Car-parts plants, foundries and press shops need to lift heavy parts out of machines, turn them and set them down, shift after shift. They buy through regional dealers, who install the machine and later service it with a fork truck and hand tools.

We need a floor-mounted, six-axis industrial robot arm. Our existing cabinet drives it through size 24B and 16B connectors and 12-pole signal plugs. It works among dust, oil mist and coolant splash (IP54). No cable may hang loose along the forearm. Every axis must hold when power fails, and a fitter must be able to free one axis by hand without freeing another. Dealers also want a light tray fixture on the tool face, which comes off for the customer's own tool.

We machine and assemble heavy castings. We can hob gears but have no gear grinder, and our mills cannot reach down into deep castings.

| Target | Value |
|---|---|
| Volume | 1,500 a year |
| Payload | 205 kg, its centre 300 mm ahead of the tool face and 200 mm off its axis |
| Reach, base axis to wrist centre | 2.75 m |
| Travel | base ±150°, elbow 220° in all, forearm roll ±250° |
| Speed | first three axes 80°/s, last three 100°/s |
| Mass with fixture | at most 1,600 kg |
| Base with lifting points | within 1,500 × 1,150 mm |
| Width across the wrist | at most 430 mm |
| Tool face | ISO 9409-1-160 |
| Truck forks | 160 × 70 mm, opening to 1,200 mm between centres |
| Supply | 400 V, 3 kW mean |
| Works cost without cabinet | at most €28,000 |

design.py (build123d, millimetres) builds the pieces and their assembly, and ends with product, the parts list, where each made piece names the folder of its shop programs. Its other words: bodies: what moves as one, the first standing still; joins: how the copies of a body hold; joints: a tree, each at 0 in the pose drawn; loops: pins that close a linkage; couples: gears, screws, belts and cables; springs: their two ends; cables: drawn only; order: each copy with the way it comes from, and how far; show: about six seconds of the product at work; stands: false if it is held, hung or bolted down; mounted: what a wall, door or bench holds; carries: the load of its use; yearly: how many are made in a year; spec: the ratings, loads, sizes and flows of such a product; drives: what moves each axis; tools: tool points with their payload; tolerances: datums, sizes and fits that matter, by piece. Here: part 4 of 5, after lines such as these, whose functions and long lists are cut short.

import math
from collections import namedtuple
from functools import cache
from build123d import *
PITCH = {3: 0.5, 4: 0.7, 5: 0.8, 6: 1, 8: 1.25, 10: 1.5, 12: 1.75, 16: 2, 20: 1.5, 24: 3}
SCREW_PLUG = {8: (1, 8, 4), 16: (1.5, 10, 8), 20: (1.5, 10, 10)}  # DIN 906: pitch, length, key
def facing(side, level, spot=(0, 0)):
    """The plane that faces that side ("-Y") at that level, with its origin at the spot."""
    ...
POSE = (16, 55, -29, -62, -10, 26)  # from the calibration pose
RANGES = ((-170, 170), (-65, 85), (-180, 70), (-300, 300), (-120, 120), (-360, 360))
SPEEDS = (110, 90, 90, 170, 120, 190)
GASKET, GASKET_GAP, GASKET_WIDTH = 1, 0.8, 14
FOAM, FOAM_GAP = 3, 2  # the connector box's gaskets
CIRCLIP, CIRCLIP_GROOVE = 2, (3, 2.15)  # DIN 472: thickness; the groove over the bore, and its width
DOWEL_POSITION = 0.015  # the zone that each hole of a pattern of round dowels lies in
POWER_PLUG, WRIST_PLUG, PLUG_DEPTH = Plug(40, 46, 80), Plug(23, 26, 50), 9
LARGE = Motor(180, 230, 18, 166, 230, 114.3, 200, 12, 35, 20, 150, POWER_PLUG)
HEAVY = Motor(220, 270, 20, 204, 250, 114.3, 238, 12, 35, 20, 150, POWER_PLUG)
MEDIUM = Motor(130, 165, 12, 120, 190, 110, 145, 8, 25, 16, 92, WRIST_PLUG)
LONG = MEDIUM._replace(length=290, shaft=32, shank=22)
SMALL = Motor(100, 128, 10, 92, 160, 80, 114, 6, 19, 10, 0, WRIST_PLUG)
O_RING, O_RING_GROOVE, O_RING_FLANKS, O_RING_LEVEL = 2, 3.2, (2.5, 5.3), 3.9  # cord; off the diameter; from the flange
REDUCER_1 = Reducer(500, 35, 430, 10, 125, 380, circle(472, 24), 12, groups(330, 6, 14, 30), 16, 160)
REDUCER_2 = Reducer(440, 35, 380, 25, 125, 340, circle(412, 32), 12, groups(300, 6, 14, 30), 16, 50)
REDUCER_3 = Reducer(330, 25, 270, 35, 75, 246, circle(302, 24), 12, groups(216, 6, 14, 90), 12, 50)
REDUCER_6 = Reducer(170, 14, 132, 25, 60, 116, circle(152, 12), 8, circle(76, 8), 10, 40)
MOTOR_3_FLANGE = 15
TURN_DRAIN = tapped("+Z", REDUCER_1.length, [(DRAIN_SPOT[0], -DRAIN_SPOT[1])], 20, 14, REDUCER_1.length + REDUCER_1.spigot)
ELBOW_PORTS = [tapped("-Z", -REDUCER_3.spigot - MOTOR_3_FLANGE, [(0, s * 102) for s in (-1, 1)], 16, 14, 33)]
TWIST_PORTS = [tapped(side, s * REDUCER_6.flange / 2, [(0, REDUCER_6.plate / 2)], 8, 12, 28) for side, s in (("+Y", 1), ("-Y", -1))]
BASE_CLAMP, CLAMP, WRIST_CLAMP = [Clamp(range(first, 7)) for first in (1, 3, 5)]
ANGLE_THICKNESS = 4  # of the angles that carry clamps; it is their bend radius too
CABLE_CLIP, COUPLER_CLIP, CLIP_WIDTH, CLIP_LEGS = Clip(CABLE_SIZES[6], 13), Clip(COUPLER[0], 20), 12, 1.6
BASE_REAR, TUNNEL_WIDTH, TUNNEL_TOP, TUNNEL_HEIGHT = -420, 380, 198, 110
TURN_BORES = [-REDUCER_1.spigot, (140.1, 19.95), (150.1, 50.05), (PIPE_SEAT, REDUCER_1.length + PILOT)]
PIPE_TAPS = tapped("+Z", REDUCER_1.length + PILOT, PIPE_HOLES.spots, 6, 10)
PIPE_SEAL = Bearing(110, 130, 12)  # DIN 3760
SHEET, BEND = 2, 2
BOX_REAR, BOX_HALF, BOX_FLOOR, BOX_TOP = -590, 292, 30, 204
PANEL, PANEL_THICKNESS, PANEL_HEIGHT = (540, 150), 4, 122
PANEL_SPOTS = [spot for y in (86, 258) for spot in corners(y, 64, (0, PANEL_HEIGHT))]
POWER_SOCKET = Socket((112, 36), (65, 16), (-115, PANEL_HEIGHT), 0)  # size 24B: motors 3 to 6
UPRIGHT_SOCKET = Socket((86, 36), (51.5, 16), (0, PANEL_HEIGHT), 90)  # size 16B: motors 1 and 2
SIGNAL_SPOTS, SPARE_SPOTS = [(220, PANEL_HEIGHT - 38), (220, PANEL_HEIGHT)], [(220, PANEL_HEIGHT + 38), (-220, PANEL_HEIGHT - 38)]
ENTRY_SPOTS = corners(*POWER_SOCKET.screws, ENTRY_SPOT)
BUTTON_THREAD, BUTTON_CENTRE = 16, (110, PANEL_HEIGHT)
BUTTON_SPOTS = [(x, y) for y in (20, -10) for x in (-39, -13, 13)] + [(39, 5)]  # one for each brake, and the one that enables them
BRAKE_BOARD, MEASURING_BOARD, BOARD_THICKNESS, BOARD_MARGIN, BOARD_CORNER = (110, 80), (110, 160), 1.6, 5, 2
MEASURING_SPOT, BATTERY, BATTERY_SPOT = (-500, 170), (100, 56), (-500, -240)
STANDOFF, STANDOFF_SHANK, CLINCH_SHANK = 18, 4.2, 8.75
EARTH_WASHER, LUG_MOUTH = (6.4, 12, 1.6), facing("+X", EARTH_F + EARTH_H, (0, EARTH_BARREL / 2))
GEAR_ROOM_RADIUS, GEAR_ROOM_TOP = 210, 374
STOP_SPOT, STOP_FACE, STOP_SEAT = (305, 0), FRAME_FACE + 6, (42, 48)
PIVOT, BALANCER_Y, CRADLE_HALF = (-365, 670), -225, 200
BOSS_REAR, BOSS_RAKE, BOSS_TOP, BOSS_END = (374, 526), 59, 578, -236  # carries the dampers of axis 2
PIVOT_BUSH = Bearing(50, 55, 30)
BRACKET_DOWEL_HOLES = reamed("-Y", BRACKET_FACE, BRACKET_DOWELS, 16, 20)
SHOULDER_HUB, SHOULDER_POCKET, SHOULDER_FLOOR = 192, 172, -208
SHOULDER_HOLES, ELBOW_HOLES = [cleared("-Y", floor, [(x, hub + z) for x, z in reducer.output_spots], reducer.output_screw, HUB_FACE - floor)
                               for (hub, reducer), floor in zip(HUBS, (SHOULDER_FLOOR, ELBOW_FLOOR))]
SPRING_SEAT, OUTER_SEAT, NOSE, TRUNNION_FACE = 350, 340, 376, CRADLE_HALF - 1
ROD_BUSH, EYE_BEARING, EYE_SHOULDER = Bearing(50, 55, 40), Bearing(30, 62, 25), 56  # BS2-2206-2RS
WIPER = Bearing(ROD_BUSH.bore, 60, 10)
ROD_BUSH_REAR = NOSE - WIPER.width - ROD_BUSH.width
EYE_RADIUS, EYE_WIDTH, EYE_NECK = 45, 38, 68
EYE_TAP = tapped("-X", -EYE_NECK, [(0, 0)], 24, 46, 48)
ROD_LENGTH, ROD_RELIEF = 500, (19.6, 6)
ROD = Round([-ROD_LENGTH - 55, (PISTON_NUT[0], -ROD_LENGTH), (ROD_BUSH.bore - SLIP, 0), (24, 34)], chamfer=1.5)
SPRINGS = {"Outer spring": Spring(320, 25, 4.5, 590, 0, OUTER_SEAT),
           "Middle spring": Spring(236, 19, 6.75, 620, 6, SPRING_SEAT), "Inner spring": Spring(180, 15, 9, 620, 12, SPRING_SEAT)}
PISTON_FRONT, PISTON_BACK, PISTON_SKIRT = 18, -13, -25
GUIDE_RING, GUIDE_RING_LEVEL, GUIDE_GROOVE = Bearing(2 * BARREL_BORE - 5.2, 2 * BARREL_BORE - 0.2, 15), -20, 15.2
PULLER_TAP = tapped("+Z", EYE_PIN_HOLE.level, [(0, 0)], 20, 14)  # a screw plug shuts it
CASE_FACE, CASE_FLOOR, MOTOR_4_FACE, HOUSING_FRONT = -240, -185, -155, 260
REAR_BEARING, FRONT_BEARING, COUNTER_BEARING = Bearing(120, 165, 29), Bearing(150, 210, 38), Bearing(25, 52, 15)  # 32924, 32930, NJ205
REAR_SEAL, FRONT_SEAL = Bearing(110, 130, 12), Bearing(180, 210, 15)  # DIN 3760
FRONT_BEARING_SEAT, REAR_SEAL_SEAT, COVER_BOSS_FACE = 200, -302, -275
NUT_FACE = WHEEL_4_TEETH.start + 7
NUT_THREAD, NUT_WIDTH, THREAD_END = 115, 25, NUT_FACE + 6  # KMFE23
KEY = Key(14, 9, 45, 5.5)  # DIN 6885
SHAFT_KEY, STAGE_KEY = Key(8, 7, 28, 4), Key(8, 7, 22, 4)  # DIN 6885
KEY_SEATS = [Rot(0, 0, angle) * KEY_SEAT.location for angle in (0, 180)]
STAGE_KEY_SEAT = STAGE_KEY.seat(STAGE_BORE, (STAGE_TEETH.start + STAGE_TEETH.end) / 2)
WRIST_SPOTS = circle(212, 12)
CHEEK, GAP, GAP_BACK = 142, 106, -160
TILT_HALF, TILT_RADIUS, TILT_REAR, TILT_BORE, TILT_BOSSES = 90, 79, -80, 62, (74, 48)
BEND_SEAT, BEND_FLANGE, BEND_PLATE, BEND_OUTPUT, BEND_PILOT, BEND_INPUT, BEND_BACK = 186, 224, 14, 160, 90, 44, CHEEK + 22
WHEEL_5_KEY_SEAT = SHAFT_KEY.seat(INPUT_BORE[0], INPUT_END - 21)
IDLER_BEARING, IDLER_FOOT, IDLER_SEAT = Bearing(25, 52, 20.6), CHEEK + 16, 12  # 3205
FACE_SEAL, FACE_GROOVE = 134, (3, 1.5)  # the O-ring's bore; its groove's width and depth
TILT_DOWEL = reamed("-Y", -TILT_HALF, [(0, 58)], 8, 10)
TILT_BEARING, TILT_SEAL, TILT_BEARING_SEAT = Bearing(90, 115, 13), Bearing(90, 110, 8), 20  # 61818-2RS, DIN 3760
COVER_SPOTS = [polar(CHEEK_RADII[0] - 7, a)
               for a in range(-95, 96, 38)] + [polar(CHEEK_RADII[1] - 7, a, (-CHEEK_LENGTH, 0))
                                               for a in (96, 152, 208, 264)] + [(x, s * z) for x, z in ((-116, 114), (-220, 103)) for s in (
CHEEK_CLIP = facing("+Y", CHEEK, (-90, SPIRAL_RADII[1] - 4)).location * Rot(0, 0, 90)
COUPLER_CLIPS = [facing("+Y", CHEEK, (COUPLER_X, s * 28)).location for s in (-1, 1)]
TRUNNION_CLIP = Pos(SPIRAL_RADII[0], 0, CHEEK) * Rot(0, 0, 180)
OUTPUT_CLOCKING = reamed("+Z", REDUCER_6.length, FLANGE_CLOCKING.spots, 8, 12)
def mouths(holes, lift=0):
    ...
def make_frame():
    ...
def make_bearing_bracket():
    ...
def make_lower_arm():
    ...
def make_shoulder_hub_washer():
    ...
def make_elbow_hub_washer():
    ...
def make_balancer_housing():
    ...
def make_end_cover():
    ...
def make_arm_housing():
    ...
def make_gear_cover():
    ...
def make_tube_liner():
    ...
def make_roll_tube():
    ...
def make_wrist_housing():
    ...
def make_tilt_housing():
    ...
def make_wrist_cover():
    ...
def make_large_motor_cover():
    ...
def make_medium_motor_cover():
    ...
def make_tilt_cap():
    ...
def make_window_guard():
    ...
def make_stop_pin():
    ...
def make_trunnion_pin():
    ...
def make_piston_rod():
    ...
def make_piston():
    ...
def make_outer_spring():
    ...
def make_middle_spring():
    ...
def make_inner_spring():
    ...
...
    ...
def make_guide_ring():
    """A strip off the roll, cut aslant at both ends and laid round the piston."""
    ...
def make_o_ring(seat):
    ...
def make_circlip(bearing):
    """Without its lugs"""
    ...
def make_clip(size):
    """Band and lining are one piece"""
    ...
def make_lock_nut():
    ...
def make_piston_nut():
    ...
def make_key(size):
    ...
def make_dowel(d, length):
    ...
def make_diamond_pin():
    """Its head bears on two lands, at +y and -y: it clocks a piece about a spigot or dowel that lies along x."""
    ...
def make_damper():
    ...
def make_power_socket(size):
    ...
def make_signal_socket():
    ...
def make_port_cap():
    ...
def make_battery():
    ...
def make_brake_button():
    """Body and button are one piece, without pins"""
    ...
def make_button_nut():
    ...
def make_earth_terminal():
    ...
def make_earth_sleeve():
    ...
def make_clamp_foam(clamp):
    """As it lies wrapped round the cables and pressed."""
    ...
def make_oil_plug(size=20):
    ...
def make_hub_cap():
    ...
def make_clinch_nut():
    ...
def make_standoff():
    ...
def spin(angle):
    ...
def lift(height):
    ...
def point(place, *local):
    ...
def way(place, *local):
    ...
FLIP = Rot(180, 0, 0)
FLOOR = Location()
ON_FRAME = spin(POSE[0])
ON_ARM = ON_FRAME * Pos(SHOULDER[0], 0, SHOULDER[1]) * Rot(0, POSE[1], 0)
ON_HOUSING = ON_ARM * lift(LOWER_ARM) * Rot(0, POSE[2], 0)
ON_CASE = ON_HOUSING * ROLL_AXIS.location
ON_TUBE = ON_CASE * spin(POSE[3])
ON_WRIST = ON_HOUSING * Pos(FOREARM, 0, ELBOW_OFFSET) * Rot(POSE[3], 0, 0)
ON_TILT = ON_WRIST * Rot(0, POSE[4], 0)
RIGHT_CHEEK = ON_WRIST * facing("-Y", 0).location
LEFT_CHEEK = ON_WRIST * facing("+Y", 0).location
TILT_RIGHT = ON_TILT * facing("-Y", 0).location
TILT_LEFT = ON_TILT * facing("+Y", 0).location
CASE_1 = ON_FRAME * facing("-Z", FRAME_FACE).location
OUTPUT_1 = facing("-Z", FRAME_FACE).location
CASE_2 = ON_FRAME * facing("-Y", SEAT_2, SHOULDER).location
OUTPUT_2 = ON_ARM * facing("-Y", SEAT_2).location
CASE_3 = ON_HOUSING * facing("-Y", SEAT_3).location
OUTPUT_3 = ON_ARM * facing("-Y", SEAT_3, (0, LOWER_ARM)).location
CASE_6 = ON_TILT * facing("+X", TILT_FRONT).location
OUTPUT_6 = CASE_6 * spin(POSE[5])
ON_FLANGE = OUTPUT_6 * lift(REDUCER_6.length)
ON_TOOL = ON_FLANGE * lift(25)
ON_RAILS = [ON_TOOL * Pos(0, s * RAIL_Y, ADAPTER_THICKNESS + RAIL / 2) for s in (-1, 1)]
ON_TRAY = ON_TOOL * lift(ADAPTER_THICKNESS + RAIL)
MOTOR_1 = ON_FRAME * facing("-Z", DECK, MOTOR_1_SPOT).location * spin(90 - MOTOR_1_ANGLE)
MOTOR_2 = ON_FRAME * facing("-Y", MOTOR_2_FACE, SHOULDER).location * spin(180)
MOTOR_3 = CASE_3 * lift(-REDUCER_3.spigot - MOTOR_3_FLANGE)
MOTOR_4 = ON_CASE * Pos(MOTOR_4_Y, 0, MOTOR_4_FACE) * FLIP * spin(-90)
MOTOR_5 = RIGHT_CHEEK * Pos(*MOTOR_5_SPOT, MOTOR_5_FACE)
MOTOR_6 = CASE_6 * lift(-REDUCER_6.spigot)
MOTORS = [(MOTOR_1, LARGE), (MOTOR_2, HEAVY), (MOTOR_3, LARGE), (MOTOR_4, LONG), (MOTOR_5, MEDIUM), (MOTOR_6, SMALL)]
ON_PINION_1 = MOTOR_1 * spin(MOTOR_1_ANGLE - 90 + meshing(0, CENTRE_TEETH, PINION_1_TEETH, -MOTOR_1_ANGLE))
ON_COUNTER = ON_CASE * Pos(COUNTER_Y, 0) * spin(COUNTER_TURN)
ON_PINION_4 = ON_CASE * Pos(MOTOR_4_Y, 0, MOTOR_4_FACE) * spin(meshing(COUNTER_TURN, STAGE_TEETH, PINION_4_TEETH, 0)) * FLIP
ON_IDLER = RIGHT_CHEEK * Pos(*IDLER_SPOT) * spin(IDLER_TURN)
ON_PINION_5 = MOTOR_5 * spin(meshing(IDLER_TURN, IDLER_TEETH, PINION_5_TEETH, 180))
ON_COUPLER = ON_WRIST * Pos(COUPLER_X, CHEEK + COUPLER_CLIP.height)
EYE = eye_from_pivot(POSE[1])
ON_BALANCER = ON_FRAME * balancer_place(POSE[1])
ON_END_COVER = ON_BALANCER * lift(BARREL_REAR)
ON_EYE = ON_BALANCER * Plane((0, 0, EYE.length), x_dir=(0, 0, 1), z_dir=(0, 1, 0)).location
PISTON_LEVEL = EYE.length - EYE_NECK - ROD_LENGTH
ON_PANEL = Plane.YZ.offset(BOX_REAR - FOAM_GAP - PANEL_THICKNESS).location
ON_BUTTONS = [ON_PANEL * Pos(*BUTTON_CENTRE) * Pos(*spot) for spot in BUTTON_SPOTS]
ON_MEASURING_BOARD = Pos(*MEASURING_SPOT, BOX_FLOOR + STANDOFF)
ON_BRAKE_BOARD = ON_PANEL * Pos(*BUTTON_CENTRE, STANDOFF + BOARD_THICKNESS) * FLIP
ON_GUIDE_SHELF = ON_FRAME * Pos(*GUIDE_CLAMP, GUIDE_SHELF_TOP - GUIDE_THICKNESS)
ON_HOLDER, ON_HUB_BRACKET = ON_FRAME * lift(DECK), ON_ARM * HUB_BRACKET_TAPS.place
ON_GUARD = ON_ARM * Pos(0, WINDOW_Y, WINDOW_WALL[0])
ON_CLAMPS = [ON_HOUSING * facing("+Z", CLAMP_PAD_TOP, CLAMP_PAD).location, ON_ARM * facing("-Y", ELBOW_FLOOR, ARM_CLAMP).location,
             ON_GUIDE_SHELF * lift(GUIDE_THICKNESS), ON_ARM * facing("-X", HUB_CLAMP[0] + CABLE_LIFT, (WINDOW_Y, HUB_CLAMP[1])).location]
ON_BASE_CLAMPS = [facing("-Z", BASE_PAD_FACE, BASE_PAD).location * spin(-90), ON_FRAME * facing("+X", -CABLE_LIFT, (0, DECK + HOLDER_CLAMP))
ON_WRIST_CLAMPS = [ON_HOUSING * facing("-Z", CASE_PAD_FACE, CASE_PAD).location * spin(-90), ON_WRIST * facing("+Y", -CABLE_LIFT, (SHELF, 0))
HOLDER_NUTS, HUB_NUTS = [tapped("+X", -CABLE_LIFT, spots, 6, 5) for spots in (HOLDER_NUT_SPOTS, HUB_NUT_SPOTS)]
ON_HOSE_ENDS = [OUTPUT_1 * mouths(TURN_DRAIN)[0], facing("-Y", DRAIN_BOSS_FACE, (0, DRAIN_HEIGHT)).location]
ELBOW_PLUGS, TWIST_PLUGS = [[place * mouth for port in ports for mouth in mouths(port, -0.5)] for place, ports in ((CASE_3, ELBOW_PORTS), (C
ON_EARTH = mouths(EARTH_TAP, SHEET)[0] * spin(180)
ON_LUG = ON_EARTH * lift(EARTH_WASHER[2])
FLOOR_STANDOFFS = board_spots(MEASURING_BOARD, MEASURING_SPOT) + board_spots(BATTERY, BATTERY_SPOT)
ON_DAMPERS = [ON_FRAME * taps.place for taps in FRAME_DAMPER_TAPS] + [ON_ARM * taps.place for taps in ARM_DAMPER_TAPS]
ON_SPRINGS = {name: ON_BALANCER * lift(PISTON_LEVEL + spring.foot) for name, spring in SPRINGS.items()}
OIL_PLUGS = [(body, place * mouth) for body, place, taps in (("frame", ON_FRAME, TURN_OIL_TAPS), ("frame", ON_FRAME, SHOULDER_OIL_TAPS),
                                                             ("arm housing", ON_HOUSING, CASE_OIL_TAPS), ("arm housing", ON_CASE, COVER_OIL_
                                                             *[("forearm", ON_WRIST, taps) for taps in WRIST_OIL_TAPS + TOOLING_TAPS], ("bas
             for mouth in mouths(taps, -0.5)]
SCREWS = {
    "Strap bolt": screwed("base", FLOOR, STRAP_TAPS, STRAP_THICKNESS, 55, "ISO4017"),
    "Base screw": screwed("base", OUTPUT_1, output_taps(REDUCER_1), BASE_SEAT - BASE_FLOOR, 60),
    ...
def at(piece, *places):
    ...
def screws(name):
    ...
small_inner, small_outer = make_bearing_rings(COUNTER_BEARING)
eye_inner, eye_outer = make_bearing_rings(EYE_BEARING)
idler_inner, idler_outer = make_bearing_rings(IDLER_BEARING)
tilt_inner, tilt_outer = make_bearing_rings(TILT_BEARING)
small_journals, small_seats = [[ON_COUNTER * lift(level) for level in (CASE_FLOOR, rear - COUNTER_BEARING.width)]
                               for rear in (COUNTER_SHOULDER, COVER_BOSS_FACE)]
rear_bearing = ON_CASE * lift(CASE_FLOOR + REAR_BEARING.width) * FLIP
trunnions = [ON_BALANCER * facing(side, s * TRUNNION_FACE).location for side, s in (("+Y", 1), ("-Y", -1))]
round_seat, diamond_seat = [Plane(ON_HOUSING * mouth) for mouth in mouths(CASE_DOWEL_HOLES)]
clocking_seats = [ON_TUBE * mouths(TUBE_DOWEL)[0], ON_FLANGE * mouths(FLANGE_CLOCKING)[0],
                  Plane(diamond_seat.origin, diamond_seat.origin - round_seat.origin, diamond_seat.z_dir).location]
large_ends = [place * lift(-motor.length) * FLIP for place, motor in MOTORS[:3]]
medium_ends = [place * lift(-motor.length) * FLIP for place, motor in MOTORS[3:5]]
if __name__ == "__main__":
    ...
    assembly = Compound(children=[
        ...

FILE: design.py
        ON_EARTH * make_ring(*EARTH_WASHER, 0.1),  # Earth washer-1
        ON_LUG * make_earth_terminal(),  # Earth lug-1
        ON_LUG * make_earth_sleeve(),  # Earth lug sleeve-1
        *at(make_base_clamp(), *ON_BASE_CLAMPS),  # Base cable clamp
        *at(make_clamp_foam(BASE_CLAMP), *ON_BASE_CLAMPS),  # Base clamp foam
        lift(BOX_TOP) * make_lid_gasket(),  # Lid gasket-1
        lift(BOX_TOP + FOAM_GAP) * make_box_lid(),  # Box lid-1
        ON_PANEL * lift(PANEL_THICKNESS + FOAM_GAP - FOAM) * make_panel_gasket(),  # Panel gasket-1
        ON_PANEL * make_connector_panel(),  # Connector panel-1
        *at(make_clinch_nut(), *[facing("+X", BOX_REAR + SHEET, spot).location for spot in PANEL_SPOTS],
            *[facing("+X", BASE_REAR, spot).location for spot in ENTRY_SPOTS],
            *[place * mouth * FLIP for place, nuts in ((ON_HOLDER, HOLDER_NUTS), (ON_HUB_BRACKET, HUB_NUTS))
              for mouth in mouths(nuts, -ANGLE_THICKNESS)]),  # Clinch nut
        *at(make_standoff(), *[Pos(*spot, BOX_FLOOR) for spot in FLOOR_STANDOFFS],
            *[ON_PANEL * Pos(*spot) for spot in board_spots(BRAKE_BOARD, BUTTON_CENTRE)]),  # Standoff
        ON_MEASURING_BOARD * make_measuring_board(),  # Measuring board-1
        Pos(*BATTERY_SPOT, BOX_FLOOR + STANDOFF) * make_battery(),  # Battery-1
        ON_BRAKE_BOARD * make_brake_board(),  # Brake board-1
        *at(make_brake_button(), *[place * FLIP for place in ON_BUTTONS]),  # Brake button
        *at(make_button_nut(), *[place * lift(PANEL_THICKNESS) for place in ON_BUTTONS]),  # Button nut
        ON_PANEL * Pos(*POWER_SOCKET.spot) * FLIP * make_power_socket(POWER_SOCKET),  # Power socket-1
        ON_PANEL * Pos(*UPRIGHT_SOCKET.spot) * spin(UPRIGHT_SOCKET.angle) * FLIP * make_power_socket(UPRIGHT_SOCKET),  # Upright socket-1
        *at(make_port_cap(), *[ON_PANEL * Pos(*spot) * FLIP for spot in SPARE_SPOTS]),  # Port cap
        *at(make_signal_socket(), *[ON_PANEL * Pos(*spot) * FLIP for spot in SIGNAL_SPOTS]),  # Signal socket

        CASE_1 * make_reducer_case(REDUCER_1),  # Turn reducer case-1
        OUTPUT_1 * make_reducer_output(REDUCER_1, TURN_BORES, PIPE_TAPS, TURN_DRAIN),  # Turn reducer output-1
        CASE_1 * make_centre_gear(),  # Centre gear-1
        CASE_1 * lift(-O_RING_LEVEL) * make_o_ring(REDUCER_1.body),  # Turn O-ring-1
        ON_FRAME * make_frame(),  # Frame-1
        ON_FRAME * facing("-Z", STOP_FACE, STOP_SPOT).location * make_stop_pin(),  # Stop pin-1
        lift(GEAR_ROOM_TOP + PIPE_SEAL.width) * FLIP * make_shaft_seal(PIPE_SEAL),  # Pipe seal-1
        ON_PINION_1 * make_turn_pinion(),  # Turn pinion-1
        *at(make_motor_stator(LARGE), MOTOR_1, MOTOR_3),  # Large motor stator
        *at(make_motor_rotor(LARGE), MOTOR_1, MOTOR_3),  # Large motor rotor
        *at(make_motor_brake(LARGE), MOTOR_1, MOTOR_3),  # Large motor brake
        *at(make_motor_resolver(LARGE), MOTOR_1, MOTOR_3),  # Large motor resolver
        *at(make_large_motor_gasket(), *large_ends),  # Large motor gasket
        *at(make_large_motor_cover(), *[place * lift(GASKET_GAP) for place in large_ends]),  # Large motor cover
        *at(make_o_ring(LARGE.pilot), *[place * lift(O_RING_LEVEL) for place, _ in MOTORS[:3]]),  # Large O-ring
        *at(make_motor_plug(POWER_PLUG), *[place * motor_socket(motor).location for place, motor in MOTORS[:3]]),  # Power plug
        *at(make_motor_plug(WRIST_PLUG), *[place * motor_socket(motor).location for place, motor in MOTORS[3:]]),  # Motor plug
        ON_HOLDER * make_clamp_holder(),  # Clamp holder-1
        ON_FRAME * facing("-Y", BOSS_END).location * make_cable_guide(),  # Cable guide-1
        ON_GUIDE_SHELF * make_guide_shelf(),  # Guide shelf-1
        *at(make_damper(), *ON_DAMPERS),  # Damper

        CASE_2 * make_reducer_case(REDUCER_2),  # Shoulder reducer case-1
        OUTPUT_2 * make_reducer_output(REDUCER_2, [-REDUCER_2.spigot, (HEAVY.shaft + 1, 32)]),  # Shoulder reducer output-1
        CASE_2 * lift(-O_RING_LEVEL) * make_o_ring(REDUCER_2.body),  # Shoulder O-ring-1
        MOTOR_2 * make_input_gear(HEAVY, 100),  # Shoulder input gear-1
        MOTOR_2 * make_motor_stator(HEAVY),  # Heavy motor stator-1
        MOTOR_2 * make_motor_rotor(HEAVY),  # Heavy motor rotor-1
        MOTOR_2 * make_motor_brake(HEAVY),  # Heavy motor brake-1
        MOTOR_2 * make_motor_resolver(HEAVY),  # Heavy motor resolver-1
        ON_ARM * make_lower_arm(),  # Lower arm-1
        ON_GUARD * make_window_guard(),  # Window guard-1
        ON_ARM * facing("-Y", SHOULDER_FLOOR).location * make_hub_cap(),  # Hub cap-1
        ON_HUB_BRACKET * make_hub_bracket(),  # Hub bracket-1
        *at(make_shoulder_hub_washer(), *[ON_ARM * mouth for mouth in mouths(SHOULDER_HOLES)]),  # Shoulder hub washer
        *at(make_elbow_hub_washer(), *[ON_ARM * mouth for mouth in mouths(ELBOW_HOLES)]),  # Elbow hub washer

        ON_BALANCER * make_balancer_housing(),  # Balancer housing-1
        ON_END_COVER * make_end_cover(),  # End cover-1
        *at(make_trunnion_pin(), *trunnions),  # Trunnion pin
        *at(make_ring(*PIVOT_BUSH), *[place * lift(CRADLE_HALF - TRUNNION_FACE) for place in trunnions]),  # Pivot bush
        ON_FRAME * make_bearing_bracket(),  # Bearing bracket-1
        ON_BALANCER * lift(ROD_BUSH_REAR) * make_ring(*ROD_BUSH),  # Rod bush-1
        ON_BALANCER * lift(NOSE - WIPER.width) * make_wiper(),  # Rod wiper-1
        ON_BALANCER * lift(EYE.length - EYE_NECK) * make_piston_rod(),  # Piston rod-1
        ON_BALANCER * lift(PISTON_LEVEL) * make_piston(),  # Piston-1
        ON_BALANCER * lift(PISTON_LEVEL + GUIDE_RING_LEVEL) * make_guide_ring(),  # Guide ring-1
        ON_BALANCER * lift(PISTON_LEVEL + PISTON_BACK) * FLIP * make_piston_nut(),  # Piston nut-1
        ON_SPRINGS["Outer spring"] * make_outer_spring(),  # Outer spring-1
        ON_SPRINGS["Middle spring"] * make_middle_spring(),  # Middle spring-1
        ON_SPRINGS["Inner spring"] * make_inner_spring(),  # Inner spring-1
        ON_EYE * make_rod_eye(),  # Rod eye-1
        ON_EYE * lift(-EYE_BEARING.width / 2) * eye_inner,  # Eye bearing inner ring-1
        ON_EYE * lift(-EYE_BEARING.width / 2) * eye_outer,  # Eye bearing outer ring-1
        ON_EYE * lift(EYE_BEARING.width / 2) * make_circlip(EYE_BEARING),  # Eye circlip-1
        ON_EYE * make_eye_sleeve(),  # Eye sleeve-1
        ON_EYE * FLIP * make_eye_pin(),  # Eye pin-1
        ON_EYE * FLIP * mouths(PULLER_TAP, -0.5)[0] * make_oil_plug(),  # Pin plug-1

        CASE_3 * make_reducer_case(REDUCER_3, LARGE, MOTOR_3_FLANGE, ELBOW_PORTS),  # Elbow reducer case-1
        *at(make_oil_plug(ELBOW_PORTS[0].thread), *ELBOW_PLUGS),  # Elbow oil plug
        OUTPUT_3 * make_reducer_output(REDUCER_3, [19 - REDUCER_3.spigot, (LARGE.shaft + 1, 32)]),  # Elbow reducer output-1
        MOTOR_3 * make_input_gear(LARGE, 80),  # Elbow input gear-1
        ON_HOUSING * make_arm_housing(),  # Arm housing-1
        *at(make_cable_clamp(), *ON_CLAMPS),  # Cable clamp
        *at(make_clamp_foam(CLAMP), *ON_CLAMPS),  # Clamp foam
        *at(make_wrist_clamp(), *ON_WRIST_CLAMPS),  # Wrist cable clamp
        *at(make_clamp_foam(WRIST_CLAMP), *ON_WRIST_CLAMPS),  # Wrist clamp foam
        ON_CASE * make_gear_cover(),  # Gear cover-1
        round_seat.offset(-10).location * make_dowel(8, 20),  # Cover dowel-1
        *at(make_dowel(16, 40), *[ON_FRAME * mouth for mouth in mouths(BRACKET_DOWEL_HOLES, -20)]),  # Bracket dowel
        *at(make_diamond_pin(), *clocking_seats),  # Clocking dowel
        ON_TUBE * make_roll_tube(),  # Roll tube-1
        ON_TUBE * make_tube_liner(),  # Tube liner-1
        ON_CASE * lift(FRONT_BEARING_SEAT) * make_taper_cup(FRONT_BEARING),  # Front bearing cup-1
        ON_CASE * lift(FRONT_BEARING_SEAT) * make_taper_cone(FRONT_BEARING),  # Front bearing cone-1
        rear_bearing * make_taper_cup(REAR_BEARING),  # Rear bearing cup-1
        rear_bearing * make_taper_cone(REAR_BEARING),  # Rear bearing cone-1
        ON_CASE * lift(HOUSING_FRONT - 1) * FLIP * make_shaft_seal(FRONT_SEAL),  # Front seal-1
        ON_CASE * lift(REAR_SEAL_SEAT) * make_shaft_seal(REAR_SEAL),  # Rear seal-1
        ON_TUBE * make_setting_ring(),  # Setting ring-1
        ON_TUBE * make_spacer(),  # Spacer-1
        *at(make_key(KEY), *[ON_TUBE * seat for seat in KEY_SEATS]),  # Key
        ON_TUBE * make_roll_wheel(),  # Roll wheel-1
        ON_TUBE * lift(NUT_FACE - NUT_WIDTH) * make_lock_nut(),  # Lock nut-1
        ON_COUNTER * make_countershaft(),  # Countershaft-1
        ON_COUNTER * make_stage_wheel(),  # Stage wheel-1
        ON_COUNTER * STAGE_KEY_SEAT.location * make_key(STAGE_KEY),  # Stage key-1
        *at(small_inner, *small_journals),  # Roller bearing inner ring
        *at(small_outer, *small_seats),  # Roller bearing outer ring
        ON_PINION_4 * make_roll_pinion(),  # Roll pinion-1
        MOTOR_4 * make_motor_stator(LONG),  # Long motor stator-1
        MOTOR_4 * make_motor_rotor(LONG),  # Long motor rotor-1
        MOTOR_4 * make_motor_brake(LONG),  # Long motor brake-1
        MOTOR_4 * make_motor_resolver(LONG),  # Long motor resolver-1
        MOTOR_5 * make_motor_stator(MEDIUM),  # Medium motor stator-1
        MOTOR_5 * make_motor_rotor(MEDIUM),  # Medium motor rotor-1
        MOTOR_5 * make_motor_brake(MEDIUM),  # Medium motor brake-1
        MOTOR_5 * make_motor_resolver(MEDIUM),  # Medium motor resolver-1
        *at(make_medium_motor_gasket(), *medium_ends),  # Medium motor gasket
        *at(make_medium_motor_cover(), *[place * lift(GASKET_GAP) for place in medium_ends]),  # Medium motor cover
        *at(make_o_ring(MEDIUM.pilot), MOTOR_4 * lift(O_RING_LEVEL), MOTOR_5 * lift(O_RING_LEVEL)),  # Medium O-ring

        ON_WRIST * make_wrist_housing(),  # Wrist housing-1
        *at(make_wrist_gasket(), RIGHT_CHEEK * lift(CHEEK), LEFT_CHEEK * lift(CHEEK)),  # Wrist gasket
        *at(make_wrist_cover(), RIGHT_CHEEK * lift(CHEEK + GASKET_GAP), LEFT_CHEEK * lift(CHEEK + GASKET_GAP)),  # Wrist cover
        ON_PINION_5 * make_bend_pinion(),  # Bend pinion-1
        ON_IDLER * make_idler(),  # Idler-1
        ON_IDLER * make_idler_pin(),  # Idler pin-1
        ON_IDLER * make_thrust_sleeve(),  # Thrust sleeve-1
        ON_IDLER * lift(IDLER_FOOT) * idler_inner,  # Idler bearing inner ring-1
        ON_IDLER * lift(IDLER_FOOT) * idler_outer,  # Idler bearing outer ring-1
        ON_IDLER * lift(IDLER_FOOT - CIRCLIP) * make_circlip(IDLER_BEARING),  # Idler circlip-1
        RIGHT_CHEEK * make_tilt_wheel(),  # Tilt wheel-1
        RIGHT_CHEEK * WHEEL_5_KEY_SEAT.location * make_key(SHAFT_KEY),  # Shaft key-1
        RIGHT_CHEEK * make_bend_input_shaft(),  # Bend input shaft-1
        RIGHT_CHEEK * make_bend_reducer_case(),  # Bend reducer case-1
        TILT_RIGHT * make_bend_reducer_output(),  # Bend reducer output-1
        RIGHT_CHEEK * lift(CHEEK - O_RING_LEVEL) * make_o_ring(BEND_SEAT),  # Bend O-ring-1
        ON_TILT * mouths(TILT_DOWEL)[0] * spin(90) * make_diamond_pin(),  # Tilt dowel-1
        TILT_RIGHT * lift(TILT_HALF - FACE_GROOVE[1] + O_RING / 2) * make_o_ring(FACE_SEAL + O_RING_GROOVE),  # Face O-ring-1
        TILT_LEFT * make_hollow_trunnion(),  # Hollow trunnion-1
        LEFT_CHEEK * lift(CHEEK - TILT_BEARING_SEAT) * tilt_inner,  # Tilt bearing inner ring-1
        LEFT_CHEEK * lift(CHEEK - TILT_BEARING_SEAT) * tilt_outer,  # Tilt bearing outer ring-1
        LEFT_CHEEK * lift(GAP + 1) * make_shaft_seal(TILT_SEAL),  # Tilt seal-1
        *at(make_clip(CABLE_CLIP), ON_WRIST * CHEEK_CLIP, TILT_LEFT * TRUNNION_CLIP),  # Cable clip
        *at(make_clip(COUPLER_CLIP), *[ON_WRIST * place for place in COUPLER_CLIPS]),  # Coupler clip
        ON_COUPLER * make_coupler(),  # Cable coupler-1
        ON_TILT * make_tilt_housing(),  # Tilt housing-1
        ON_TILT * facing("-X", TILT_REAR).location * make_cap_gasket(),  # Cap gasket-1
        ON_TILT * facing("-X", TILT_REAR - GASKET_GAP).location * make_tilt_cap(),  # Tilt cap-1
        MOTOR_6 * make_motor_stator(SMALL),  # Small motor stator-1
        MOTOR_6 * make_motor_rotor(SMALL),  # Small motor rotor-1
        MOTOR_6 * make_motor_brake(SMALL),  # Small motor brake-1
        MOTOR_6 * make_motor_resolver(SMALL),  # Small motor resolver-1
        MOTOR_6 * lift(O_RING_LEVEL) * make_o_ring(SMALL.pilot),  # Small O-ring-1
        CASE_6 * make_reducer_case(REDUCER_6, SMALL, 0, TWIST_PORTS),  # Twist reducer case-1
        *at(make_oil_plug(TWIST_PORTS[0].thread), *TWIST_PLUGS),  # Twist oil plug
        OUTPUT_6 * make_reducer_output(REDUCER_6, [19 - REDUCER_6.spigot, (SMALL.shaft + 1, 22)], OUTPUT_CLOCKING),  # Twist reducer output-1
        MOTOR_6 * make_input_gear(SMALL, 45),  # Twist input gear-1
        ON_FLANGE * make_tool_flange(),  # Tool flange-1
        ON_TOOL * make_adapter_plate(),  # Adapter plate-1
        *at(make_fixture_rail(), *ON_RAILS),  # Fixture rail
        ON_TRAY * make_tray(),  # Tray-1
        *at(make_oil_plug(), *[place for _, place in OIL_PLUGS]),  # Oil plug

        *screws("Strap bolt"),  # Strap bolt
        *screws("Base screw"),  # Base screw
        *screws("Pipe screw"),  # Pipe screw
        *screws("Box screw"),  # Box screw
        *screws("Earth screw"),  # Earth screw
        *screws("Base clamp screw"),  # Base clamp screw
        *screws("Entry screw"),  # Entry screw
        *screws("Panel screw"),  # Panel screw
        *screws("Lid screw"),  # Lid screw
        *screws("Socket screw"),  # Socket screw
        *screws("Board screw"),  # Board screw
        *screws("Brake board screw"),  # Brake board screw
        *screws("Turn case screw"),  # Turn case screw
        *screws("Turn motor screw"),  # Turn motor screw
        *screws("Turn cover screw"),  # Turn cover screw
        *screws("Shoulder case screw"),  # Shoulder case screw
        *screws("Shoulder motor screw"),  # Shoulder motor screw
        *screws("Shoulder cover screw"),  # Shoulder cover screw
        *screws("Bracket screw"),  # Bracket screw
        *screws("Holder screw"),  # Holder screw
        *screws("Frame clamp screw"),  # Frame clamp screw
        *screws("Guide clamp screw"),  # Guide clamp screw
        *screws("Guide screw"),  # Guide screw
        *screws("Frame damper screw"),  # Frame damper screw
        *screws("Shoulder hub screw"),  # Shoulder hub screw
        *screws("Elbow hub screw"),  # Elbow hub screw
        *screws("Hub bracket screw"),  # Hub bracket screw
        *screws("Hub clamp screw"),  # Hub clamp screw
        *screws("Arm damper screw"),  # Arm damper screw
        *screws("Arm clamp screw"),  # Arm clamp screw
        *screws("Guard screw"),  # Guard screw
        *screws("Eye screw"),  # Eye screw
        *screws("End cover screw"),  # End cover screw
        *screws("Pivot screw"),  # Pivot screw
        *screws("Elbow case screw"),  # Elbow case screw
        *screws("Elbow motor screw"),  # Elbow motor screw
        *screws("Elbow cover screw"),  # Elbow cover screw
        *screws("Roll motor screw"),  # Roll motor screw
        *screws("Roll cover screw"),  # Roll cover screw
        *screws("Gear cover screw"),  # Gear cover screw
        *screws("Clamp screw"),  # Clamp screw
        *screws("Case clamp screw"),  # Case clamp screw
        *screws("Wrist screw"),  # Wrist screw
        *screws("Bend motor screw"),  # Bend motor screw
        *screws("Bend cover screw"),  # Bend cover screw
        *screws("Bend case screw"),  # Bend case screw
        *screws("Idler screw"),  # Idler screw
        *screws("Neck clamp screw"),  # Neck clamp screw
        *screws("Cheek clip screw"),  # Cheek clip screw
        *screws("Wrist cover screw"),  # Wrist cover screw
        *screws("Tilt wheel screw"),  # Tilt wheel screw
        *screws("Bend output screw"),  # Bend output screw
        *screws("Trunnion screw"),  # Trunnion screw
        *screws("Trunnion clip screw"),  # Trunnion clip screw
        *screws("Twist case screw"),  # Twist case screw
        *screws("Twist motor screw"),  # Twist motor screw
        *screws("Cap screw"),  # Cap screw
        *screws("Flange screw"),  # Flange screw
        *screws("Adapter screw"),  # Adapter screw
        *screws("Rail screw"),  # Rail screw
        *screws("Tray screw"),  # Tray screw
    ])


# The product

ORANGE, GREY, PALE, OXIDE, DARK = "#e56a10 paint", "#74777b paint", "#c4c6c9 paint", "#7a342c paint", "#2b2b2b paint"
IRON, LIGHT_CASTING, DIE_CASTING = "ductile iron", "aluminium A356", "aluminium A380"
GEAR_STEEL, WHEEL_STEEL = "case-hardening steel 16MnCr5", "alloy steel 42CrMo4"
SHAFT_STEEL, MILD_STEEL, SHEET_STEEL = "steel C45", "mild steel S235", "steel DC01"

MADE = {
    "Base": (IRON, ORANGE), "Frame": (IRON, ORANGE), "Bearing bracket": (IRON, ORANGE), "Lower arm": (IRON, ORANGE),
    "Balancer housing": (IRON, ORANGE), "End cover": (IRON, ORANGE), "Rod eye": (IRON, "zinc steel"), "Arm housing": (IRON, ORANGE),
    "Roll tube": (IRON, ORANGE), "Tilt housing": (IRON, ORANGE), "Gear cover": (LIGHT_CASTING, ORANGE), "Wrist housing": (LIGHT_CASTING, ORANGE),
    "Wrist cover": (DIE_CASTING, DARK), "Large motor cover": (DIE_CASTING, ORANGE),
    "Medium motor cover": (DIE_CASTING, ORANGE), "Tilt cap": (DIE_CASTING, ORANGE),
    "Window guard": ("PA6", "#a9a39c plastic"), "Tube liner": ("acetal (POM)", "#ecebe4 plastic"),
    "Stop pin": (SHAFT_STEEL, ORANGE), "Cable pipe": (MILD_STEEL, "blackened steel"), "Trunnion pin": (SHAFT_STEEL, "blackened steel"),
    "Eye pin": (WHEEL_STEEL, ORANGE), "Eye sleeve": (WHEEL_STEEL, ORANGE),
    "Piston rod": ("alloy steel 42CrMo4", "chrome"), "Piston": (SHAFT_STEEL, "steel"),
    "Spacer": (SHAFT_STEEL, "steel"), "Hollow trunnion": (SHAFT_STEEL, "blackened steel"),
    "Setting ring": (SHAFT_STEEL, "steel"), "Tool flange": (SHAFT_STEEL, "blackened steel"),
    **dict.fromkeys(["Turn pinion", "Roll pinion", "Countershaft", "Bend pinion"], (GEAR_STEEL, "steel")),
    **dict.fromkeys(["Roll wheel", "Stage wheel", "Idler", "Tilt wheel", "Idler pin"], (WHEEL_STEEL, "steel")),
    **dict.fromkeys(SPRINGS, ("spring steel", "blackened steel")),
    **dict.fromkeys(["Large motor gasket", "Medium motor gasket", "Wrist gasket", "Cap gasket"], ("rubber NBR", "black rubber")),
    "Fork pocket": (MILD_STEEL, OXIDE), "Pocket strap": ("structural steel S355", OXIDE),
    "Cable guide": (MILD_STEEL, ORANGE), "Cable clamp": (SHEET_STEEL, ORANGE),
    "Connector box": (SHEET_STEEL, GREY), "Connector panel": (SHEET_STEEL, GREY), "Box lid": (MILD_STEEL, PALE),
    "Box end": (SHEET_STEEL, GREY), "Box rim": (MILD_STEEL, GREY), **dict.fromkeys(["Lid gasket", "Panel gasket"], ("foam", "black rubber")),  # closed-cell EPDM
    "Adapter plate": ("aluminium 6061-T6", "aluminium"), "Fixture rail": ("aluminium 6063-T6", "aluminium"), "Tray": ("aluminium 5052-H32", DARK),
    "Measuring board": ("FR4", "green plastic"), "Brake board": ("FR4", "green plastic"),
    "Thrust sleeve": (SHAFT_STEEL, "steel"), **dict.fromkeys(["Base cable clamp", "Wrist cable clamp"], (SHEET_STEEL, ORANGE)),
    **dict.fromkeys(["Clamp holder", "Hub bracket", "Guide shelf"], (MILD_STEEL, ORANGE)), "Pipe liner": ("acetal (POM)", "#ecebe4 plastic"),
    **dict.fromkeys(["Shoulder hub washer", "Elbow hub washer"], ("bolt steel 23MnB4", ORANGE)),
}


def thread(male, d, pitch, start, end):
    return {"male": male, "d": d, "pitch": pitch, "from": list(start), "to": list(end)}


def threads(*tap_groups):
    return [thread(False, taps.thread, PITCH[taps.thread], point(mouth, 0, 0, 0), point(mouth, 0, 0, -taps.thread_depth))
            for taps in tap_groups for mouth in mouths(taps)]


def port_threads(ports):
    return [{**tap, "pitch": SCREW_PLUG[tap["d"]][0]} for tap in threads(*ports)]

def dowel_pattern(holes):
    return {"features": [{"at": point(mouth, 0, 0, -holes.depth / 2), "d": holes.d, "size": "H7", "position": DOWEL_POSITION} for mouth in mouths(holes)]}


def bought(name, grams, finish="steel", material="steel", **more):
    return {"bought": name, "material": material, "finish": finish, "grams": grams, **more}


def screw_plug(size, grams):
    pitch, length, key = SCREW_PLUG[size]
    return bought(f"taper screw plug DIN906 M{size}x{pitch}, hexagon socket {key}", grams, ORANGE, threads=[thread(True, size, pitch, (0, 0, 0), (0, 0, -length))])


def motor_pieces(size, motor, rating, kilograms, brake=100):
    """brake: its grams in each kilogram of the motor."""
    name, socket = f"AC servo motor 400 V {rating}, with 24 V holding brake, resolver and thermistor", motor_socket(motor).location
    tapped_holes = threads(motor_cover_taps(motor)) + [thread(False, motor.plug.thread, 1, point(socket, 0, 0, 0), point(socket, 0, 0, -PLUG_DEPTH - 2))]
    return {f"{size} motor stator": bought(name, (720 - brake) * kilograms, ORANGE, threads=tapped_holes), f"{size} motor rotor": bought(name, 270 * kilograms),
            f"{size} motor brake": bought(name, brake * kilograms, "blackened steel"), f"{size} motor resolver": bought(name, 10 * kilograms, "copper")}


def reducer_pieces(axis, name, grams, case_taps, carrier_taps, input_gear=None, input_taps=(), ports=()):
    return {f"{axis} reducer case": bought(name, grams[0], ORANGE, threads=threads(*case_taps) + port_threads(ports)),
            f"{axis} reducer output": bought(name, grams[1], threads=threads(*carrier_taps)),
            input_gear or f"{axis} input gear": bought(name, grams[2], threads=threads(*input_taps))}


def sized(kind, size):
    return f"{kind} {size.bore} x {size.outside} x {size.width}"


def taper_pieces(where, number, bearing, grams):
    return {f"{where} bearing {ring}": bought(sized(f"taper roller bearing {number},", bearing), round(share * grams), material="bearing steel 100Cr6")
            for ring, share in (("cup", 0.3), ("cone", 0.7))}


def bearing_pieces(where, kind, bearing, grams):
    name = sized(f"{kind},", bearing)
    return {f"{where} bearing {ring} ring": bought(name, round(share * grams), material="bearing steel 100Cr6")
            for ring, share in (("inner", 0.3), ("outer", 0.7))}


def copies(name, *numbers):
    return [f"{name}-{n}" for n in numbers]


def every(name, count=None, first=1):
    return copies(name, *range(first, first + (count or len(SCREWS[name].places))))


def washers(where):
    return every(f"{where} washer", len(SCREWS[f"{where} screw"].places))


def one(*names):
    return [f"{name}-1" for name in names]


def fixed_parts(size, number):
    return [f"{size} motor {part}-{number}" for part in ("stator", "brake", "resolver")]


def whole_motor(size, number):
    return [*fixed_parts(size, number), f"{size} motor rotor-{number}"]


def rings(where, number=1):
    return [f"{where} bearing inner ring-{number}", f"{where} bearing outer ring-{number}"]


def put(names, place=None, side="+Z", travel=100):
    """A step of assembly: the copies come from that side of the place."""
    step = {"put": names if isinstance(names, list) else [names]}
    return step if place is None else {**step, "from": way(place, *facing(side, 0).z_dir), "travel": travel}


def drive_in(name, count=None, first=1):
    return put(every(name, count, first), SCREWS[name].places[first - 1], "+Z", SCREWS[name].length + 5)


def lead_in(names, place, *moves):
    """A step of assembly with several moves, from the copies' place outward."""
    return {"put": names, "path": [way(place, *move) for move in moves]}


def fit_dampers(screw, *numbers):
    return [step for k, n in enumerate(numbers) for step in (put(f"Damper-{n}", ON_DAMPERS[n - 1], travel=20), drive_in(screw, 2, 2 * k + 1))]


def plug_up(body):
    return [put(f"Oil plug-{k + 1}", place, travel=20) for k, (on, place) in enumerate(OIL_PLUGS) if on == body]


def group(name, *steps):
    return {"group": name, "steps": list(steps)}


def clamp_group(name, foam, number, place):
    return group(f"{name.lower()} {number}", put(f"{name}-{number}"), put(f"{foam}-{number}", place, "-Z"))


def motor_group(axis, size, number, place, cover, *fitted):
    """The pinion is pressed in while the shaft's rear end stands on the press; then the cover goes on."""
    return group(f"{axis} motor", put(whole_motor(size, number)), *[put(name, place) for name in fitted],
                 put(cover.replace("cover", "gasket"), place, "-Z"), put(cover, place, "-Z"), drive_in(f"{axis} cover screw"))


def hinge(name, on, moves, place, axis=(0, 0, 1)):
    return {"name": name, "type": "hinge", "on": on, "moves": moves, "at": point(place, 0, 0, 0), "axis": way(place, *axis)}


def main_axis(number, on, moves, place, axis):
    return {**hinge(f"axis {number}", on, moves, place, axis), "range": [end - POSE[number - 1] for end in RANGES[number - 1]]}


def spur(follows, drive, between, follower, driver, sense=-1):
    return {"follows": follows, "drive": drive, "ratio": sense * driver.count / follower.count, "between": one(*between)}


def unit(follows, drive, between, ratio):
    return {"follows": follows, "drive": drive, "ratio": ratio, "between": one(*between), "unit": True}


def drive(number, size, copy, rated, peak):
    return {"joint": f"axis {number}", "by": [f"{size} motor stator-{copy}", f"{size} motor rotor-{copy}"],
            "rated": rated, "peak": peak, "speed": SPEEDS[number - 1], "brake": True}


def move(seconds, *angles):
    return {"move": {f"axis {k + 1}": angle - POSE[k] for k, angle in enumerate(angles)}, "seconds": seconds}


PLANNED = {"Piston rod": {"threads": [thread(True, 24, 3, (0, 0, ROD_RELIEF[1]), (0, 0, ROD.outside[-1][1]))]}, "Rod eye": {"threads": threads(EYE_TAP)}}
PAINTED_OVER = {"Lid screw": {"finish": PALE}, "Strap bolt": {"finish": OXIDE},
                "End cover screw": bought("shear-off screw M12x35, class 8.8, with cone head", 35, ORANGE,
                                          threads=[thread(True, 12, PITCH[12], (0, 0, 0), (0, 0, -35))]),
                **{f"{name} screw": {"finish": ORANGE} for name in ("Bracket", "Guide", "Guide clamp", "Gear cover", "Turn case", "Shoulder case",
                                                                    "Shoulder hub", "Hub bracket", "Hub clamp", "Elbow case", "Elbow hub", "Wrist", "Cap")}}

COVER_PINS = ["Cover dowel-1", "Clocking dowel-3"]
BODIES = {
    "base": one("Base"),
    "frame": one("Frame", "Turn reducer case", "Turn O-ring", "Pipe seal", "Cable guide", "Guide shelf", "Shoulder reducer case", "Clamp holder",
                 "Shoulder O-ring", "Bearing bracket", "Stop pin") + fixed_parts("Large", 1) + fixed_parts("Heavy", 1) + every("Bracket dowel", 3)
    + [copy for name in ("Large motor cover", "Large motor gasket", "Large O-ring", "Power plug", "Damper", "Pivot bush") for copy in every(name, 2)]
    + ["Base cable clamp-2", "Base clamp foam-2", "Cable clamp-3", "Clamp foam-3"] + every("Clinch nut", 2, 13),
    "lower arm": one("Lower arm", "Shoulder reducer output", "Elbow reducer output", "Window guard", "Eye pin", "Eye sleeve", "Pin plug", "Eye bearing inner ring")
    + one("Hub cap", "Hub bracket") + copies("Damper", 3, 4) + copies("Cable clamp", 2, 4) + copies("Clamp foam", 2, 4) + every("Clinch nut", 2, 15)
    + washers("Shoulder hub") + washers("Elbow hub"),
    "arm housing": one("Arm housing", "Elbow reducer case", "Cable clamp", "Clamp foam", "Gear cover", "Front bearing cup", "Rear bearing cup", "Motor plug",
                       "Front seal", "Rear seal", "Medium motor cover", "Medium motor gasket", "Medium O-ring", "Wrist cable clamp", "Wrist clamp foam")
    + fixed_parts("Large", 2) + fixed_parts("Long", 1) + ["Large motor cover-3", "Large motor gasket-3", "Large O-ring-3", "Power plug-3"]
    + COVER_PINS + every("Elbow oil plug", 2) + every("Roller bearing outer ring", 2),
    "forearm": one("Roll tube", "Tube liner", "Front bearing cone", "Rear bearing cone", "Setting ring", "Spacer", "Clocking dowel", "Roll wheel", "Lock nut",
                   "Wrist housing", "Bend reducer case", "Bend O-ring", "Idler pin", "Thrust sleeve", "Idler bearing inner ring",
                   "Tilt bearing outer ring", "Tilt seal", "Cable clip", "Cable coupler")
    + fixed_parts("Medium", 1) + ["Medium motor cover-2", "Medium motor gasket-2", "Medium O-ring-2", "Motor plug-2", "Wrist cable clamp-2", "Wrist clamp foam-2"]
    + [copy for name in ("Wrist cover", "Wrist gasket", "Coupler clip", "Key") for copy in every(name, 2)],
    "tilt": one("Tilt housing", "Tilt cap", "Cap gasket", "Small O-ring", "Bend reducer output", "Tilt dowel", "Hollow trunnion", "Face O-ring",
                "Tilt bearing inner ring", "Twist reducer case") + fixed_parts("Small", 1) + ["Motor plug-3", "Cable clip-2"] + every("Twist oil plug", 2),
    "flange": one("Tool flange", "Twist reducer output", "Adapter plate", "Tray") + every("Fixture rail", 2) + ["Clocking dowel-2"],
    "balancer": one("Balancer housing", "End cover", "Rod bush", "Rod wiper", *SPRINGS) + every("Trunnion pin", 2),
    "balancer rod": one("Piston rod", "Piston", "Guide ring", "Piston nut", "Rod eye", "Eye bearing outer ring", "Eye circlip"),
    "centre gear": one("Centre gear"),
    "rotor 1": one("Large motor rotor", "Turn pinion"),
    "rotor 2": one("Heavy motor rotor", "Shoulder input gear"),
    "rotor 3": ["Large motor rotor-2", "Elbow input gear-1"],
    "countershaft": one("Countershaft", "Stage wheel", "Stage key") + every("Roller bearing inner ring", 2),
    "rotor 4": one("Long motor rotor", "Roll pinion"),
    "tilt wheel": one("Tilt wheel", "Bend input shaft", "Shaft key"),
    "idler": one("Idler", "Idler bearing outer ring", "Idler circlip"),
    "rotor 5": one("Medium motor rotor", "Bend pinion"),
    "rotor 6": one("Small motor rotor", "Twist input gear"),
}

# Bought bushes, dowels and lip seals come oversize; most are drawn at the size of their seats
PRESSED = {
    "Connector box-1": every("Clinch nut", 12) + every("Standoff", 8),
    "Clamp holder-1": every("Clinch nut", 2, 13),
    "Hub bracket-1": every("Clinch nut", 2, 15),
    "Lower arm-1": one("Hub cap"),
    "Connector panel-1": every("Standoff", 4, 9),
    "Frame-1": one("Pipe seal", "Pivot bush", "Stop pin") + every("Bracket dowel", 3),
    "Bearing bracket-1": ["Pivot bush-2"],
    "Balancer housing-1": one("Rod bush", "Rod wiper"),
    "Rod eye-1": one("Eye bearing outer ring"),
    "Arm housing-1": one("Front bearing cup", "Rear bearing cup", "Front seal", "Roller bearing outer ring") + COVER_PINS,
    "Gear cover-1": ["Rear seal-1", "Roller bearing outer ring-2"],
    "Roll tube-1": one("Front bearing cone", "Roll wheel", "Clocking dowel"),
    "Tool flange-1": ["Clocking dowel-2"],
    "Countershaft-1": one("Stage wheel") + every("Roller bearing inner ring", 2),
    "Wrist housing-1": one("Tilt bearing outer ring", "Tilt seal"),
    "Idler-1": one("Idler bearing outer ring"),
    "Tilt housing-1": one("Tilt dowel"),
    **{BODIES[f"rotor {n}"][0]: BODIES[f"rotor {n}"][1:] for n in range(1, 7)},
}

ORDER = [
    put("Base-1"),
    *[group(f"pocket {n}", put(f"Pocket strap-{n}"), put(f"Fork pocket-{n}", FLOOR)) for n in range(1, 5)],
    *[put(f"@pocket {n}", FLOOR) for n in range(1, 5)], drive_in("Strap bolt"),

    group("turn reducer", put(one("Turn reducer case", "Turn reducer output", "Centre gear")), put("Turn O-ring-1", CASE_1, "-Z"),
          put("Hose end-1", ON_HOSE_ENDS[0], travel=20)),
    group("frame", put("Frame-1"), put("Pipe seal-1", FLOOR, "-Z"), put("Stop pin-1", FLOOR, "-Z"), put(every("Bracket dowel", 3), ON_FRAME, "-Y"),
          put("@turn reducer", CASE_1), drive_in("Turn case screw")),
    put("@frame", FLOOR, travel=300), drive_in("Base screw"), *plug_up("frame"),
    put("Hose end-2", ON_HOSE_ENDS[1], travel=20), *plug_up("base"),
    group("pipe", put("Cable pipe-1"), put("Pipe O-ring-1", FLOOR, travel=240), put("Pipe liner-1", FLOOR, "-Z"), put("Pipe liner-2", FLOOR)),
    put("@pipe", FLOOR, "-Z", 450), drive_in("Pipe screw"),
    *[clamp_group("Base cable clamp", "Base clamp foam", n, place) for n, place in enumerate(ON_BASE_CLAMPS, 1)],
    *[lead_in(names, FLOOR, (0, 0, -40), (-150, 0, 0)) for names in (["@base cable clamp 1"], every("Base clamp screw"))],
    group("holder", put("Clamp holder-1"), put(every("Clinch nut", 2, 13), ON_FRAME, "-X"), put("@base cable clamp 2", ON_FRAME, "+X"), drive_in("Frame clamp screw")),
    put("@holder", FLOOR, travel=600), drive_in("Holder screw"),
    motor_group("Turn", "Large", 1, MOTOR_1, "Large motor cover-1", "Large O-ring-1", "Turn pinion-1"),
    put("@Turn motor", MOTOR_1, "-Z"), drive_in("Turn motor screw"),
    *fit_dampers("Frame damper screw", 1, 2),
    group("shoulder reducer", put(one("Shoulder reducer case", "Shoulder reducer output")), put("Shoulder O-ring-1", CASE_2, "-Z")),
    put("@shoulder reducer", CASE_2, travel=300), drive_in("Shoulder case screw"),
    motor_group("Shoulder", "Heavy", 1, MOTOR_2, "Large motor cover-2", "Large O-ring-2", "Shoulder input gear-1"),
    put("@Shoulder motor", MOTOR_2, "-Z"), drive_in("Shoulder motor screw"),

    group("rod", put("Piston rod-1"), put("Piston-1", ON_BALANCER, "-Z"), put("Piston nut-1", ON_BALANCER, "-Z"),
          {**put("Guide ring-1"), "in_place": "wound"}),
    group("eye", put("Rod eye-1"), put(rings("Eye"), ON_EYE), put("Eye circlip-1", ON_EYE)),
    # A press closes the cover over the springs. Off the robot the rod's end rests on the cover, and the eye stays clear of the wiper.
    group("balancer", put("Balancer housing-1"), put("Trunnion pin-2", ON_BALANCER, "-Y"), drive_in("Pivot screw", 1, 2), put("Rod bush-1", ON_BALANCER),
          put(one(*SPRINGS), ON_BALANCER, "-Z", 600), put("@rod", ON_BALANCER, "-Z", 750),
          put("End cover-1", ON_BALANCER, "-Z"), drive_in("End cover screw"), put("Rod wiper-1", ON_BALANCER, travel=180), put("@eye", ON_BALANCER)),
    put("Pivot bush-1", ON_FRAME, "+Y"), put("@balancer", ON_FRAME, travel=600),
    put("Trunnion pin-1", ON_FRAME, "+Y"), drive_in("Pivot screw", 1),
    group("bracket", put("Bearing bracket-1"), put("Pivot bush-2", ON_FRAME, "+Y")),
    put("@bracket", ON_FRAME, "-Y"), drive_in("Bracket screw"),

    group("lower arm", put("Lower arm-1"), lead_in(one("Window guard"), ON_ARM, (0, 0, -140), (0, -300, 0)),
          lead_in(every("Guard screw"), ON_ARM, (0, 0, -120), (0, -300, 0)),
          put("Hub cap-1", ON_ARM, "-Y", 300), *fit_dampers("Arm damper screw", 3, 4)),
    {**put("@lower arm", ON_ARM, "-Y", 300), "turn": {"at": point(ON_ARM, 0, 0, 0), "axis": way(ON_ARM, 0, 1, 0), "angle": RANGES[1][1] - POSE[1]}},
    *[lead_in([f"Shoulder hub {part}-{k + 1}"], OUTPUT_2, (0, 0, 75), (-x, -y, 0), (0, 0, 300))
      for part in ("washer", "screw") for k, (x, y) in enumerate(REDUCER_2.output_spots)],
    *[clamp_group("Cable clamp", "Clamp foam", n, place) for n, place in enumerate(ON_CLAMPS, 1)],
    group("hub bracket", put("Hub bracket-1"), put(every("Clinch nut", 2, 15), ON_HUB_BRACKET, "-X"), put("@cable clamp 4", ON_CLAMPS[3]), drive_in("Hub clamp screw")),
    put("@hub bracket", ON_HUB_BRACKET, travel=300), drive_in("Hub bracket screw"),
    lead_in(one("Eye sleeve"), ON_FRAME, (0, 50, 0), (0, 0, 250)), put("Eye pin-1", ON_ARM, "-Y", 150), drive_in("Eye screw"), put("Pin plug-1", ON_ARM, "-Y", 20),
    group("guide", put("Cable guide-1"), put("Guide shelf-1", ON_FRAME, "-Y"), put("@cable clamp 3", ON_CLAMPS[2]), drive_in("Guide clamp screw")),
    put("@guide", ON_FRAME, "-Y"), drive_in("Guide screw"),

    group("countershaft", put("Countershaft-1"), put("Stage key-1", ON_COUNTER, "+X", 20), put("Stage wheel-1", ON_CASE), put(rings("Roller"), ON_CASE)),
    group("gear cover", put("Gear cover-1"), put("Rear seal-1", ON_CASE)),
    motor_group("Elbow", "Large", 2, MOTOR_3, "Large motor cover-3", "Large O-ring-3", "Elbow input gear-1"),
    motor_group("Roll", "Long", 1, MOTOR_4, "Medium motor cover-1", "Medium O-ring-1", "Roll pinion-1"),
    group("upper arm", put("Arm housing-1"), put(one("Front bearing cup", "Front bearing cone"), ON_CASE),
          put("Front seal-1", ON_CASE), put("Roll tube-1", ON_CASE, travel=600), put("Setting ring-1", ON_CASE, "-Z", 180),
          put(one("Rear bearing cup", "Rear bearing cone"), ON_CASE, "-Z", 170), put("Spacer-1", ON_CASE, "-Z", 150),
          put("Key-1", ON_TUBE, "+X", 20), put("Key-2", ON_TUBE, "-X", 20), put("Clocking dowel-1", ON_TUBE), put("@countershaft", ON_CASE, "-Z", 150),
          # The tube stands on its flange while the wheel is pressed home against spacer, cone and setting ring.
          put("Roll wheel-1", ON_CASE, "-Z"), put("Lock nut-1", ON_CASE, "-Z"),
          put(rings("Roller", 2), ON_CASE, "-Z"), put(COVER_PINS, ON_CASE, "-Z"),
          # The cover is bedded in flange sealant.
          put("@gear cover", ON_CASE, "-Z"), drive_in("Gear cover screw"), *plug_up("arm housing"),
          put("Tube liner-1", ON_CASE, "-Z", 120), put("@Roll motor", MOTOR_4, "-Z"), drive_in("Roll motor screw"),
          put(one("Elbow reducer case", "Elbow reducer output"), CASE_3, travel=160),
          drive_in("Elbow case screw"), put("@Elbow motor", MOTOR_3, "-Z", 200), drive_in("Elbow motor screw"),
          put(every("Elbow oil plug", 2), MOTOR_3, "-Z", 300)),
    put("@upper arm", ON_ARM, "+Y"), put(washers("Elbow hub"), OUTPUT_3, travel=250), drive_in("Elbow hub screw"),

    group("Twist motor", put(whole_motor("Small", 1)), put("Small O-ring-1", MOTOR_6), put("Twist input gear-1", MOTOR_6)),
    group("twist drive", put(one("Twist reducer case", "Twist reducer output")),
          put("@Twist motor", MOTOR_6, "-Z"), drive_in("Twist motor screw"),
          *[put(f"Twist oil plug-{n}", place, travel=20) for n, place in enumerate(TWIST_PLUGS, 1)]),
    group("tilt", put("Tilt housing-1"), put("@twist drive", CASE_6, travel=220), drive_in("Twist case screw"),
          put("Motor plug-3", TILT_LEFT), put("Cap gasket-1", CASE_6, "-Z"), put("Tilt cap-1", CASE_6, "-Z"),
          drive_in("Cap screw"), put("Tilt dowel-1", TILT_RIGHT), put("Face O-ring-1", TILT_RIGHT)),
    group("bend reducer", put(one("Bend reducer case", "Bend reducer output", "Bend input shaft")), put("Bend O-ring-1", LEFT_CHEEK)),
    group("tilt wheel", put("Tilt wheel-1"), put("Shaft key-1", RIGHT_CHEEK, "+X", 20)),
    motor_group("Bend", "Medium", 1, MOTOR_5, "Medium motor cover-2", "Medium O-ring-2", "Bend pinion-1"),
    group("idler", put("Idler-1"), put(rings("Idler"), LEFT_CHEEK), put("Idler circlip-1", LEFT_CHEEK)),
    group("coupler", put("Cable coupler-1"), put("Coupler clip-1", ON_WRIST, "-Z"), put("Coupler clip-2", ON_WRIST)),
    group("wrist", put("Wrist housing-1"), *plug_up("forearm"), put("Tilt seal-1", LEFT_CHEEK), put(rings("Tilt"), LEFT_CHEEK),
          put("@tilt", ON_WRIST, "+X", 300), put("@bend reducer", RIGHT_CHEEK), drive_in("Bend case screw"), drive_in("Bend output screw"),
          put("Hollow trunnion-1", LEFT_CHEEK), drive_in("Trunnion screw"),
          put("@Bend motor", MOTOR_5, "-Z", 350), drive_in("Bend motor screw"), put("@tilt wheel", RIGHT_CHEEK), drive_in("Tilt wheel screw"),
          put("Thrust sleeve-1", RIGHT_CHEEK), put("@idler", RIGHT_CHEEK), put("Idler pin-1", RIGHT_CHEEK), drive_in("Idler screw"),
          put("Wrist gasket-1", RIGHT_CHEEK), put("Wrist cover-1", RIGHT_CHEEK), drive_in("Wrist cover screw", len(COVER_SPOTS))),
    put("@wrist", ON_CASE, travel=200), *[drive_in("Wrist screw", 3, first) for first in range(1, len(WRIST_SPOTS), 3)],
    group("flange", put("Tool flange-1"), put("Clocking dowel-2", ON_TOOL, "-Z")), put("@flange", ON_TOOL), drive_in("Flange screw"),
    *[put(plug, place * motor_socket(motor).location, travel=40) for plug, (place, motor) in zip(every("Power plug", 3) + every("Motor plug", 2), MOTORS)],
    put("@cable clamp 1", ON_CLAMPS[0]), drive_in("Clamp screw"), put("@cable clamp 2", ON_CLAMPS[1], travel=220), drive_in("Arm clamp screw"),
    *[clamp_group("Wrist cable clamp", "Wrist clamp foam", n, place) for n, place in enumerate(ON_WRIST_CLAMPS, 1)],
    put("@wrist cable clamp 1", ON_WRIST_CLAMPS[0]), drive_in("Case clamp screw"),
    lead_in(["@wrist cable clamp 2"], ON_WRIST, (20, 0, 0), (0, 200, 0)), drive_in("Neck clamp screw"),
    put("@coupler", LEFT_CHEEK), put(every("Cable clip", 2), LEFT_CHEEK), drive_in("Cheek clip screw"), drive_in("Trunnion clip screw"),
    put("Wrist gasket-2", LEFT_CHEEK), put("Wrist cover-2", LEFT_CHEEK), drive_in("Wrist cover screw", len(COVER_SPOTS), len(COVER_SPOTS) + 1),

    group("box", put("Connector box-1"), put(every("Clinch nut", 12), FLOOR, "+X", 20), put(every("Standoff", 8), FLOOR, "-Z", 30),
          put("Box end-1", FLOOR, "+Y"), put("Box end-2", FLOOR, "-Y"), put("Box rim-1", FLOOR)),
    put("@box", FLOOR, "-X"), *[lead_in(names, FLOOR, (-40, 0, 0), (0, 0, 250)) for names in (every("Box screw"), one("Cable entry"), every("Entry screw"))],
    put("Earth washer-1", ON_EARTH, travel=20), put(one("Earth lug", "Earth lug sleeve"), ON_EARTH, travel=20), drive_in("Earth screw"),
    put(one("Measuring board", "Battery"), FLOOR, travel=200), put(every("Board screw"), FLOOR, travel=200),
    group("panel", put("Connector panel-1"), put(every("Standoff", 4, 9), FLOOR, "-X"),
          put([*one("Power socket", "Upright socket"), *every("Signal socket", 2), *every("Port cap", 2)], FLOOR, "-X"), drive_in("Socket screw"),
          put(every("Brake button", len(BUTTON_SPOTS)), FLOOR, "-X"), put(every("Button nut", len(BUTTON_SPOTS)), FLOOR, "+X"),
          put("Brake board-1", FLOOR, "+X"), drive_in("Brake board screw")),
    put("Panel gasket-1", FLOOR, "-X"), put("@panel", FLOOR, "-X"), drive_in("Panel screw"),
    put("Lid gasket-1", FLOOR, travel=50), put("Box lid-1", FLOOR, travel=50), drive_in("Lid screw"),
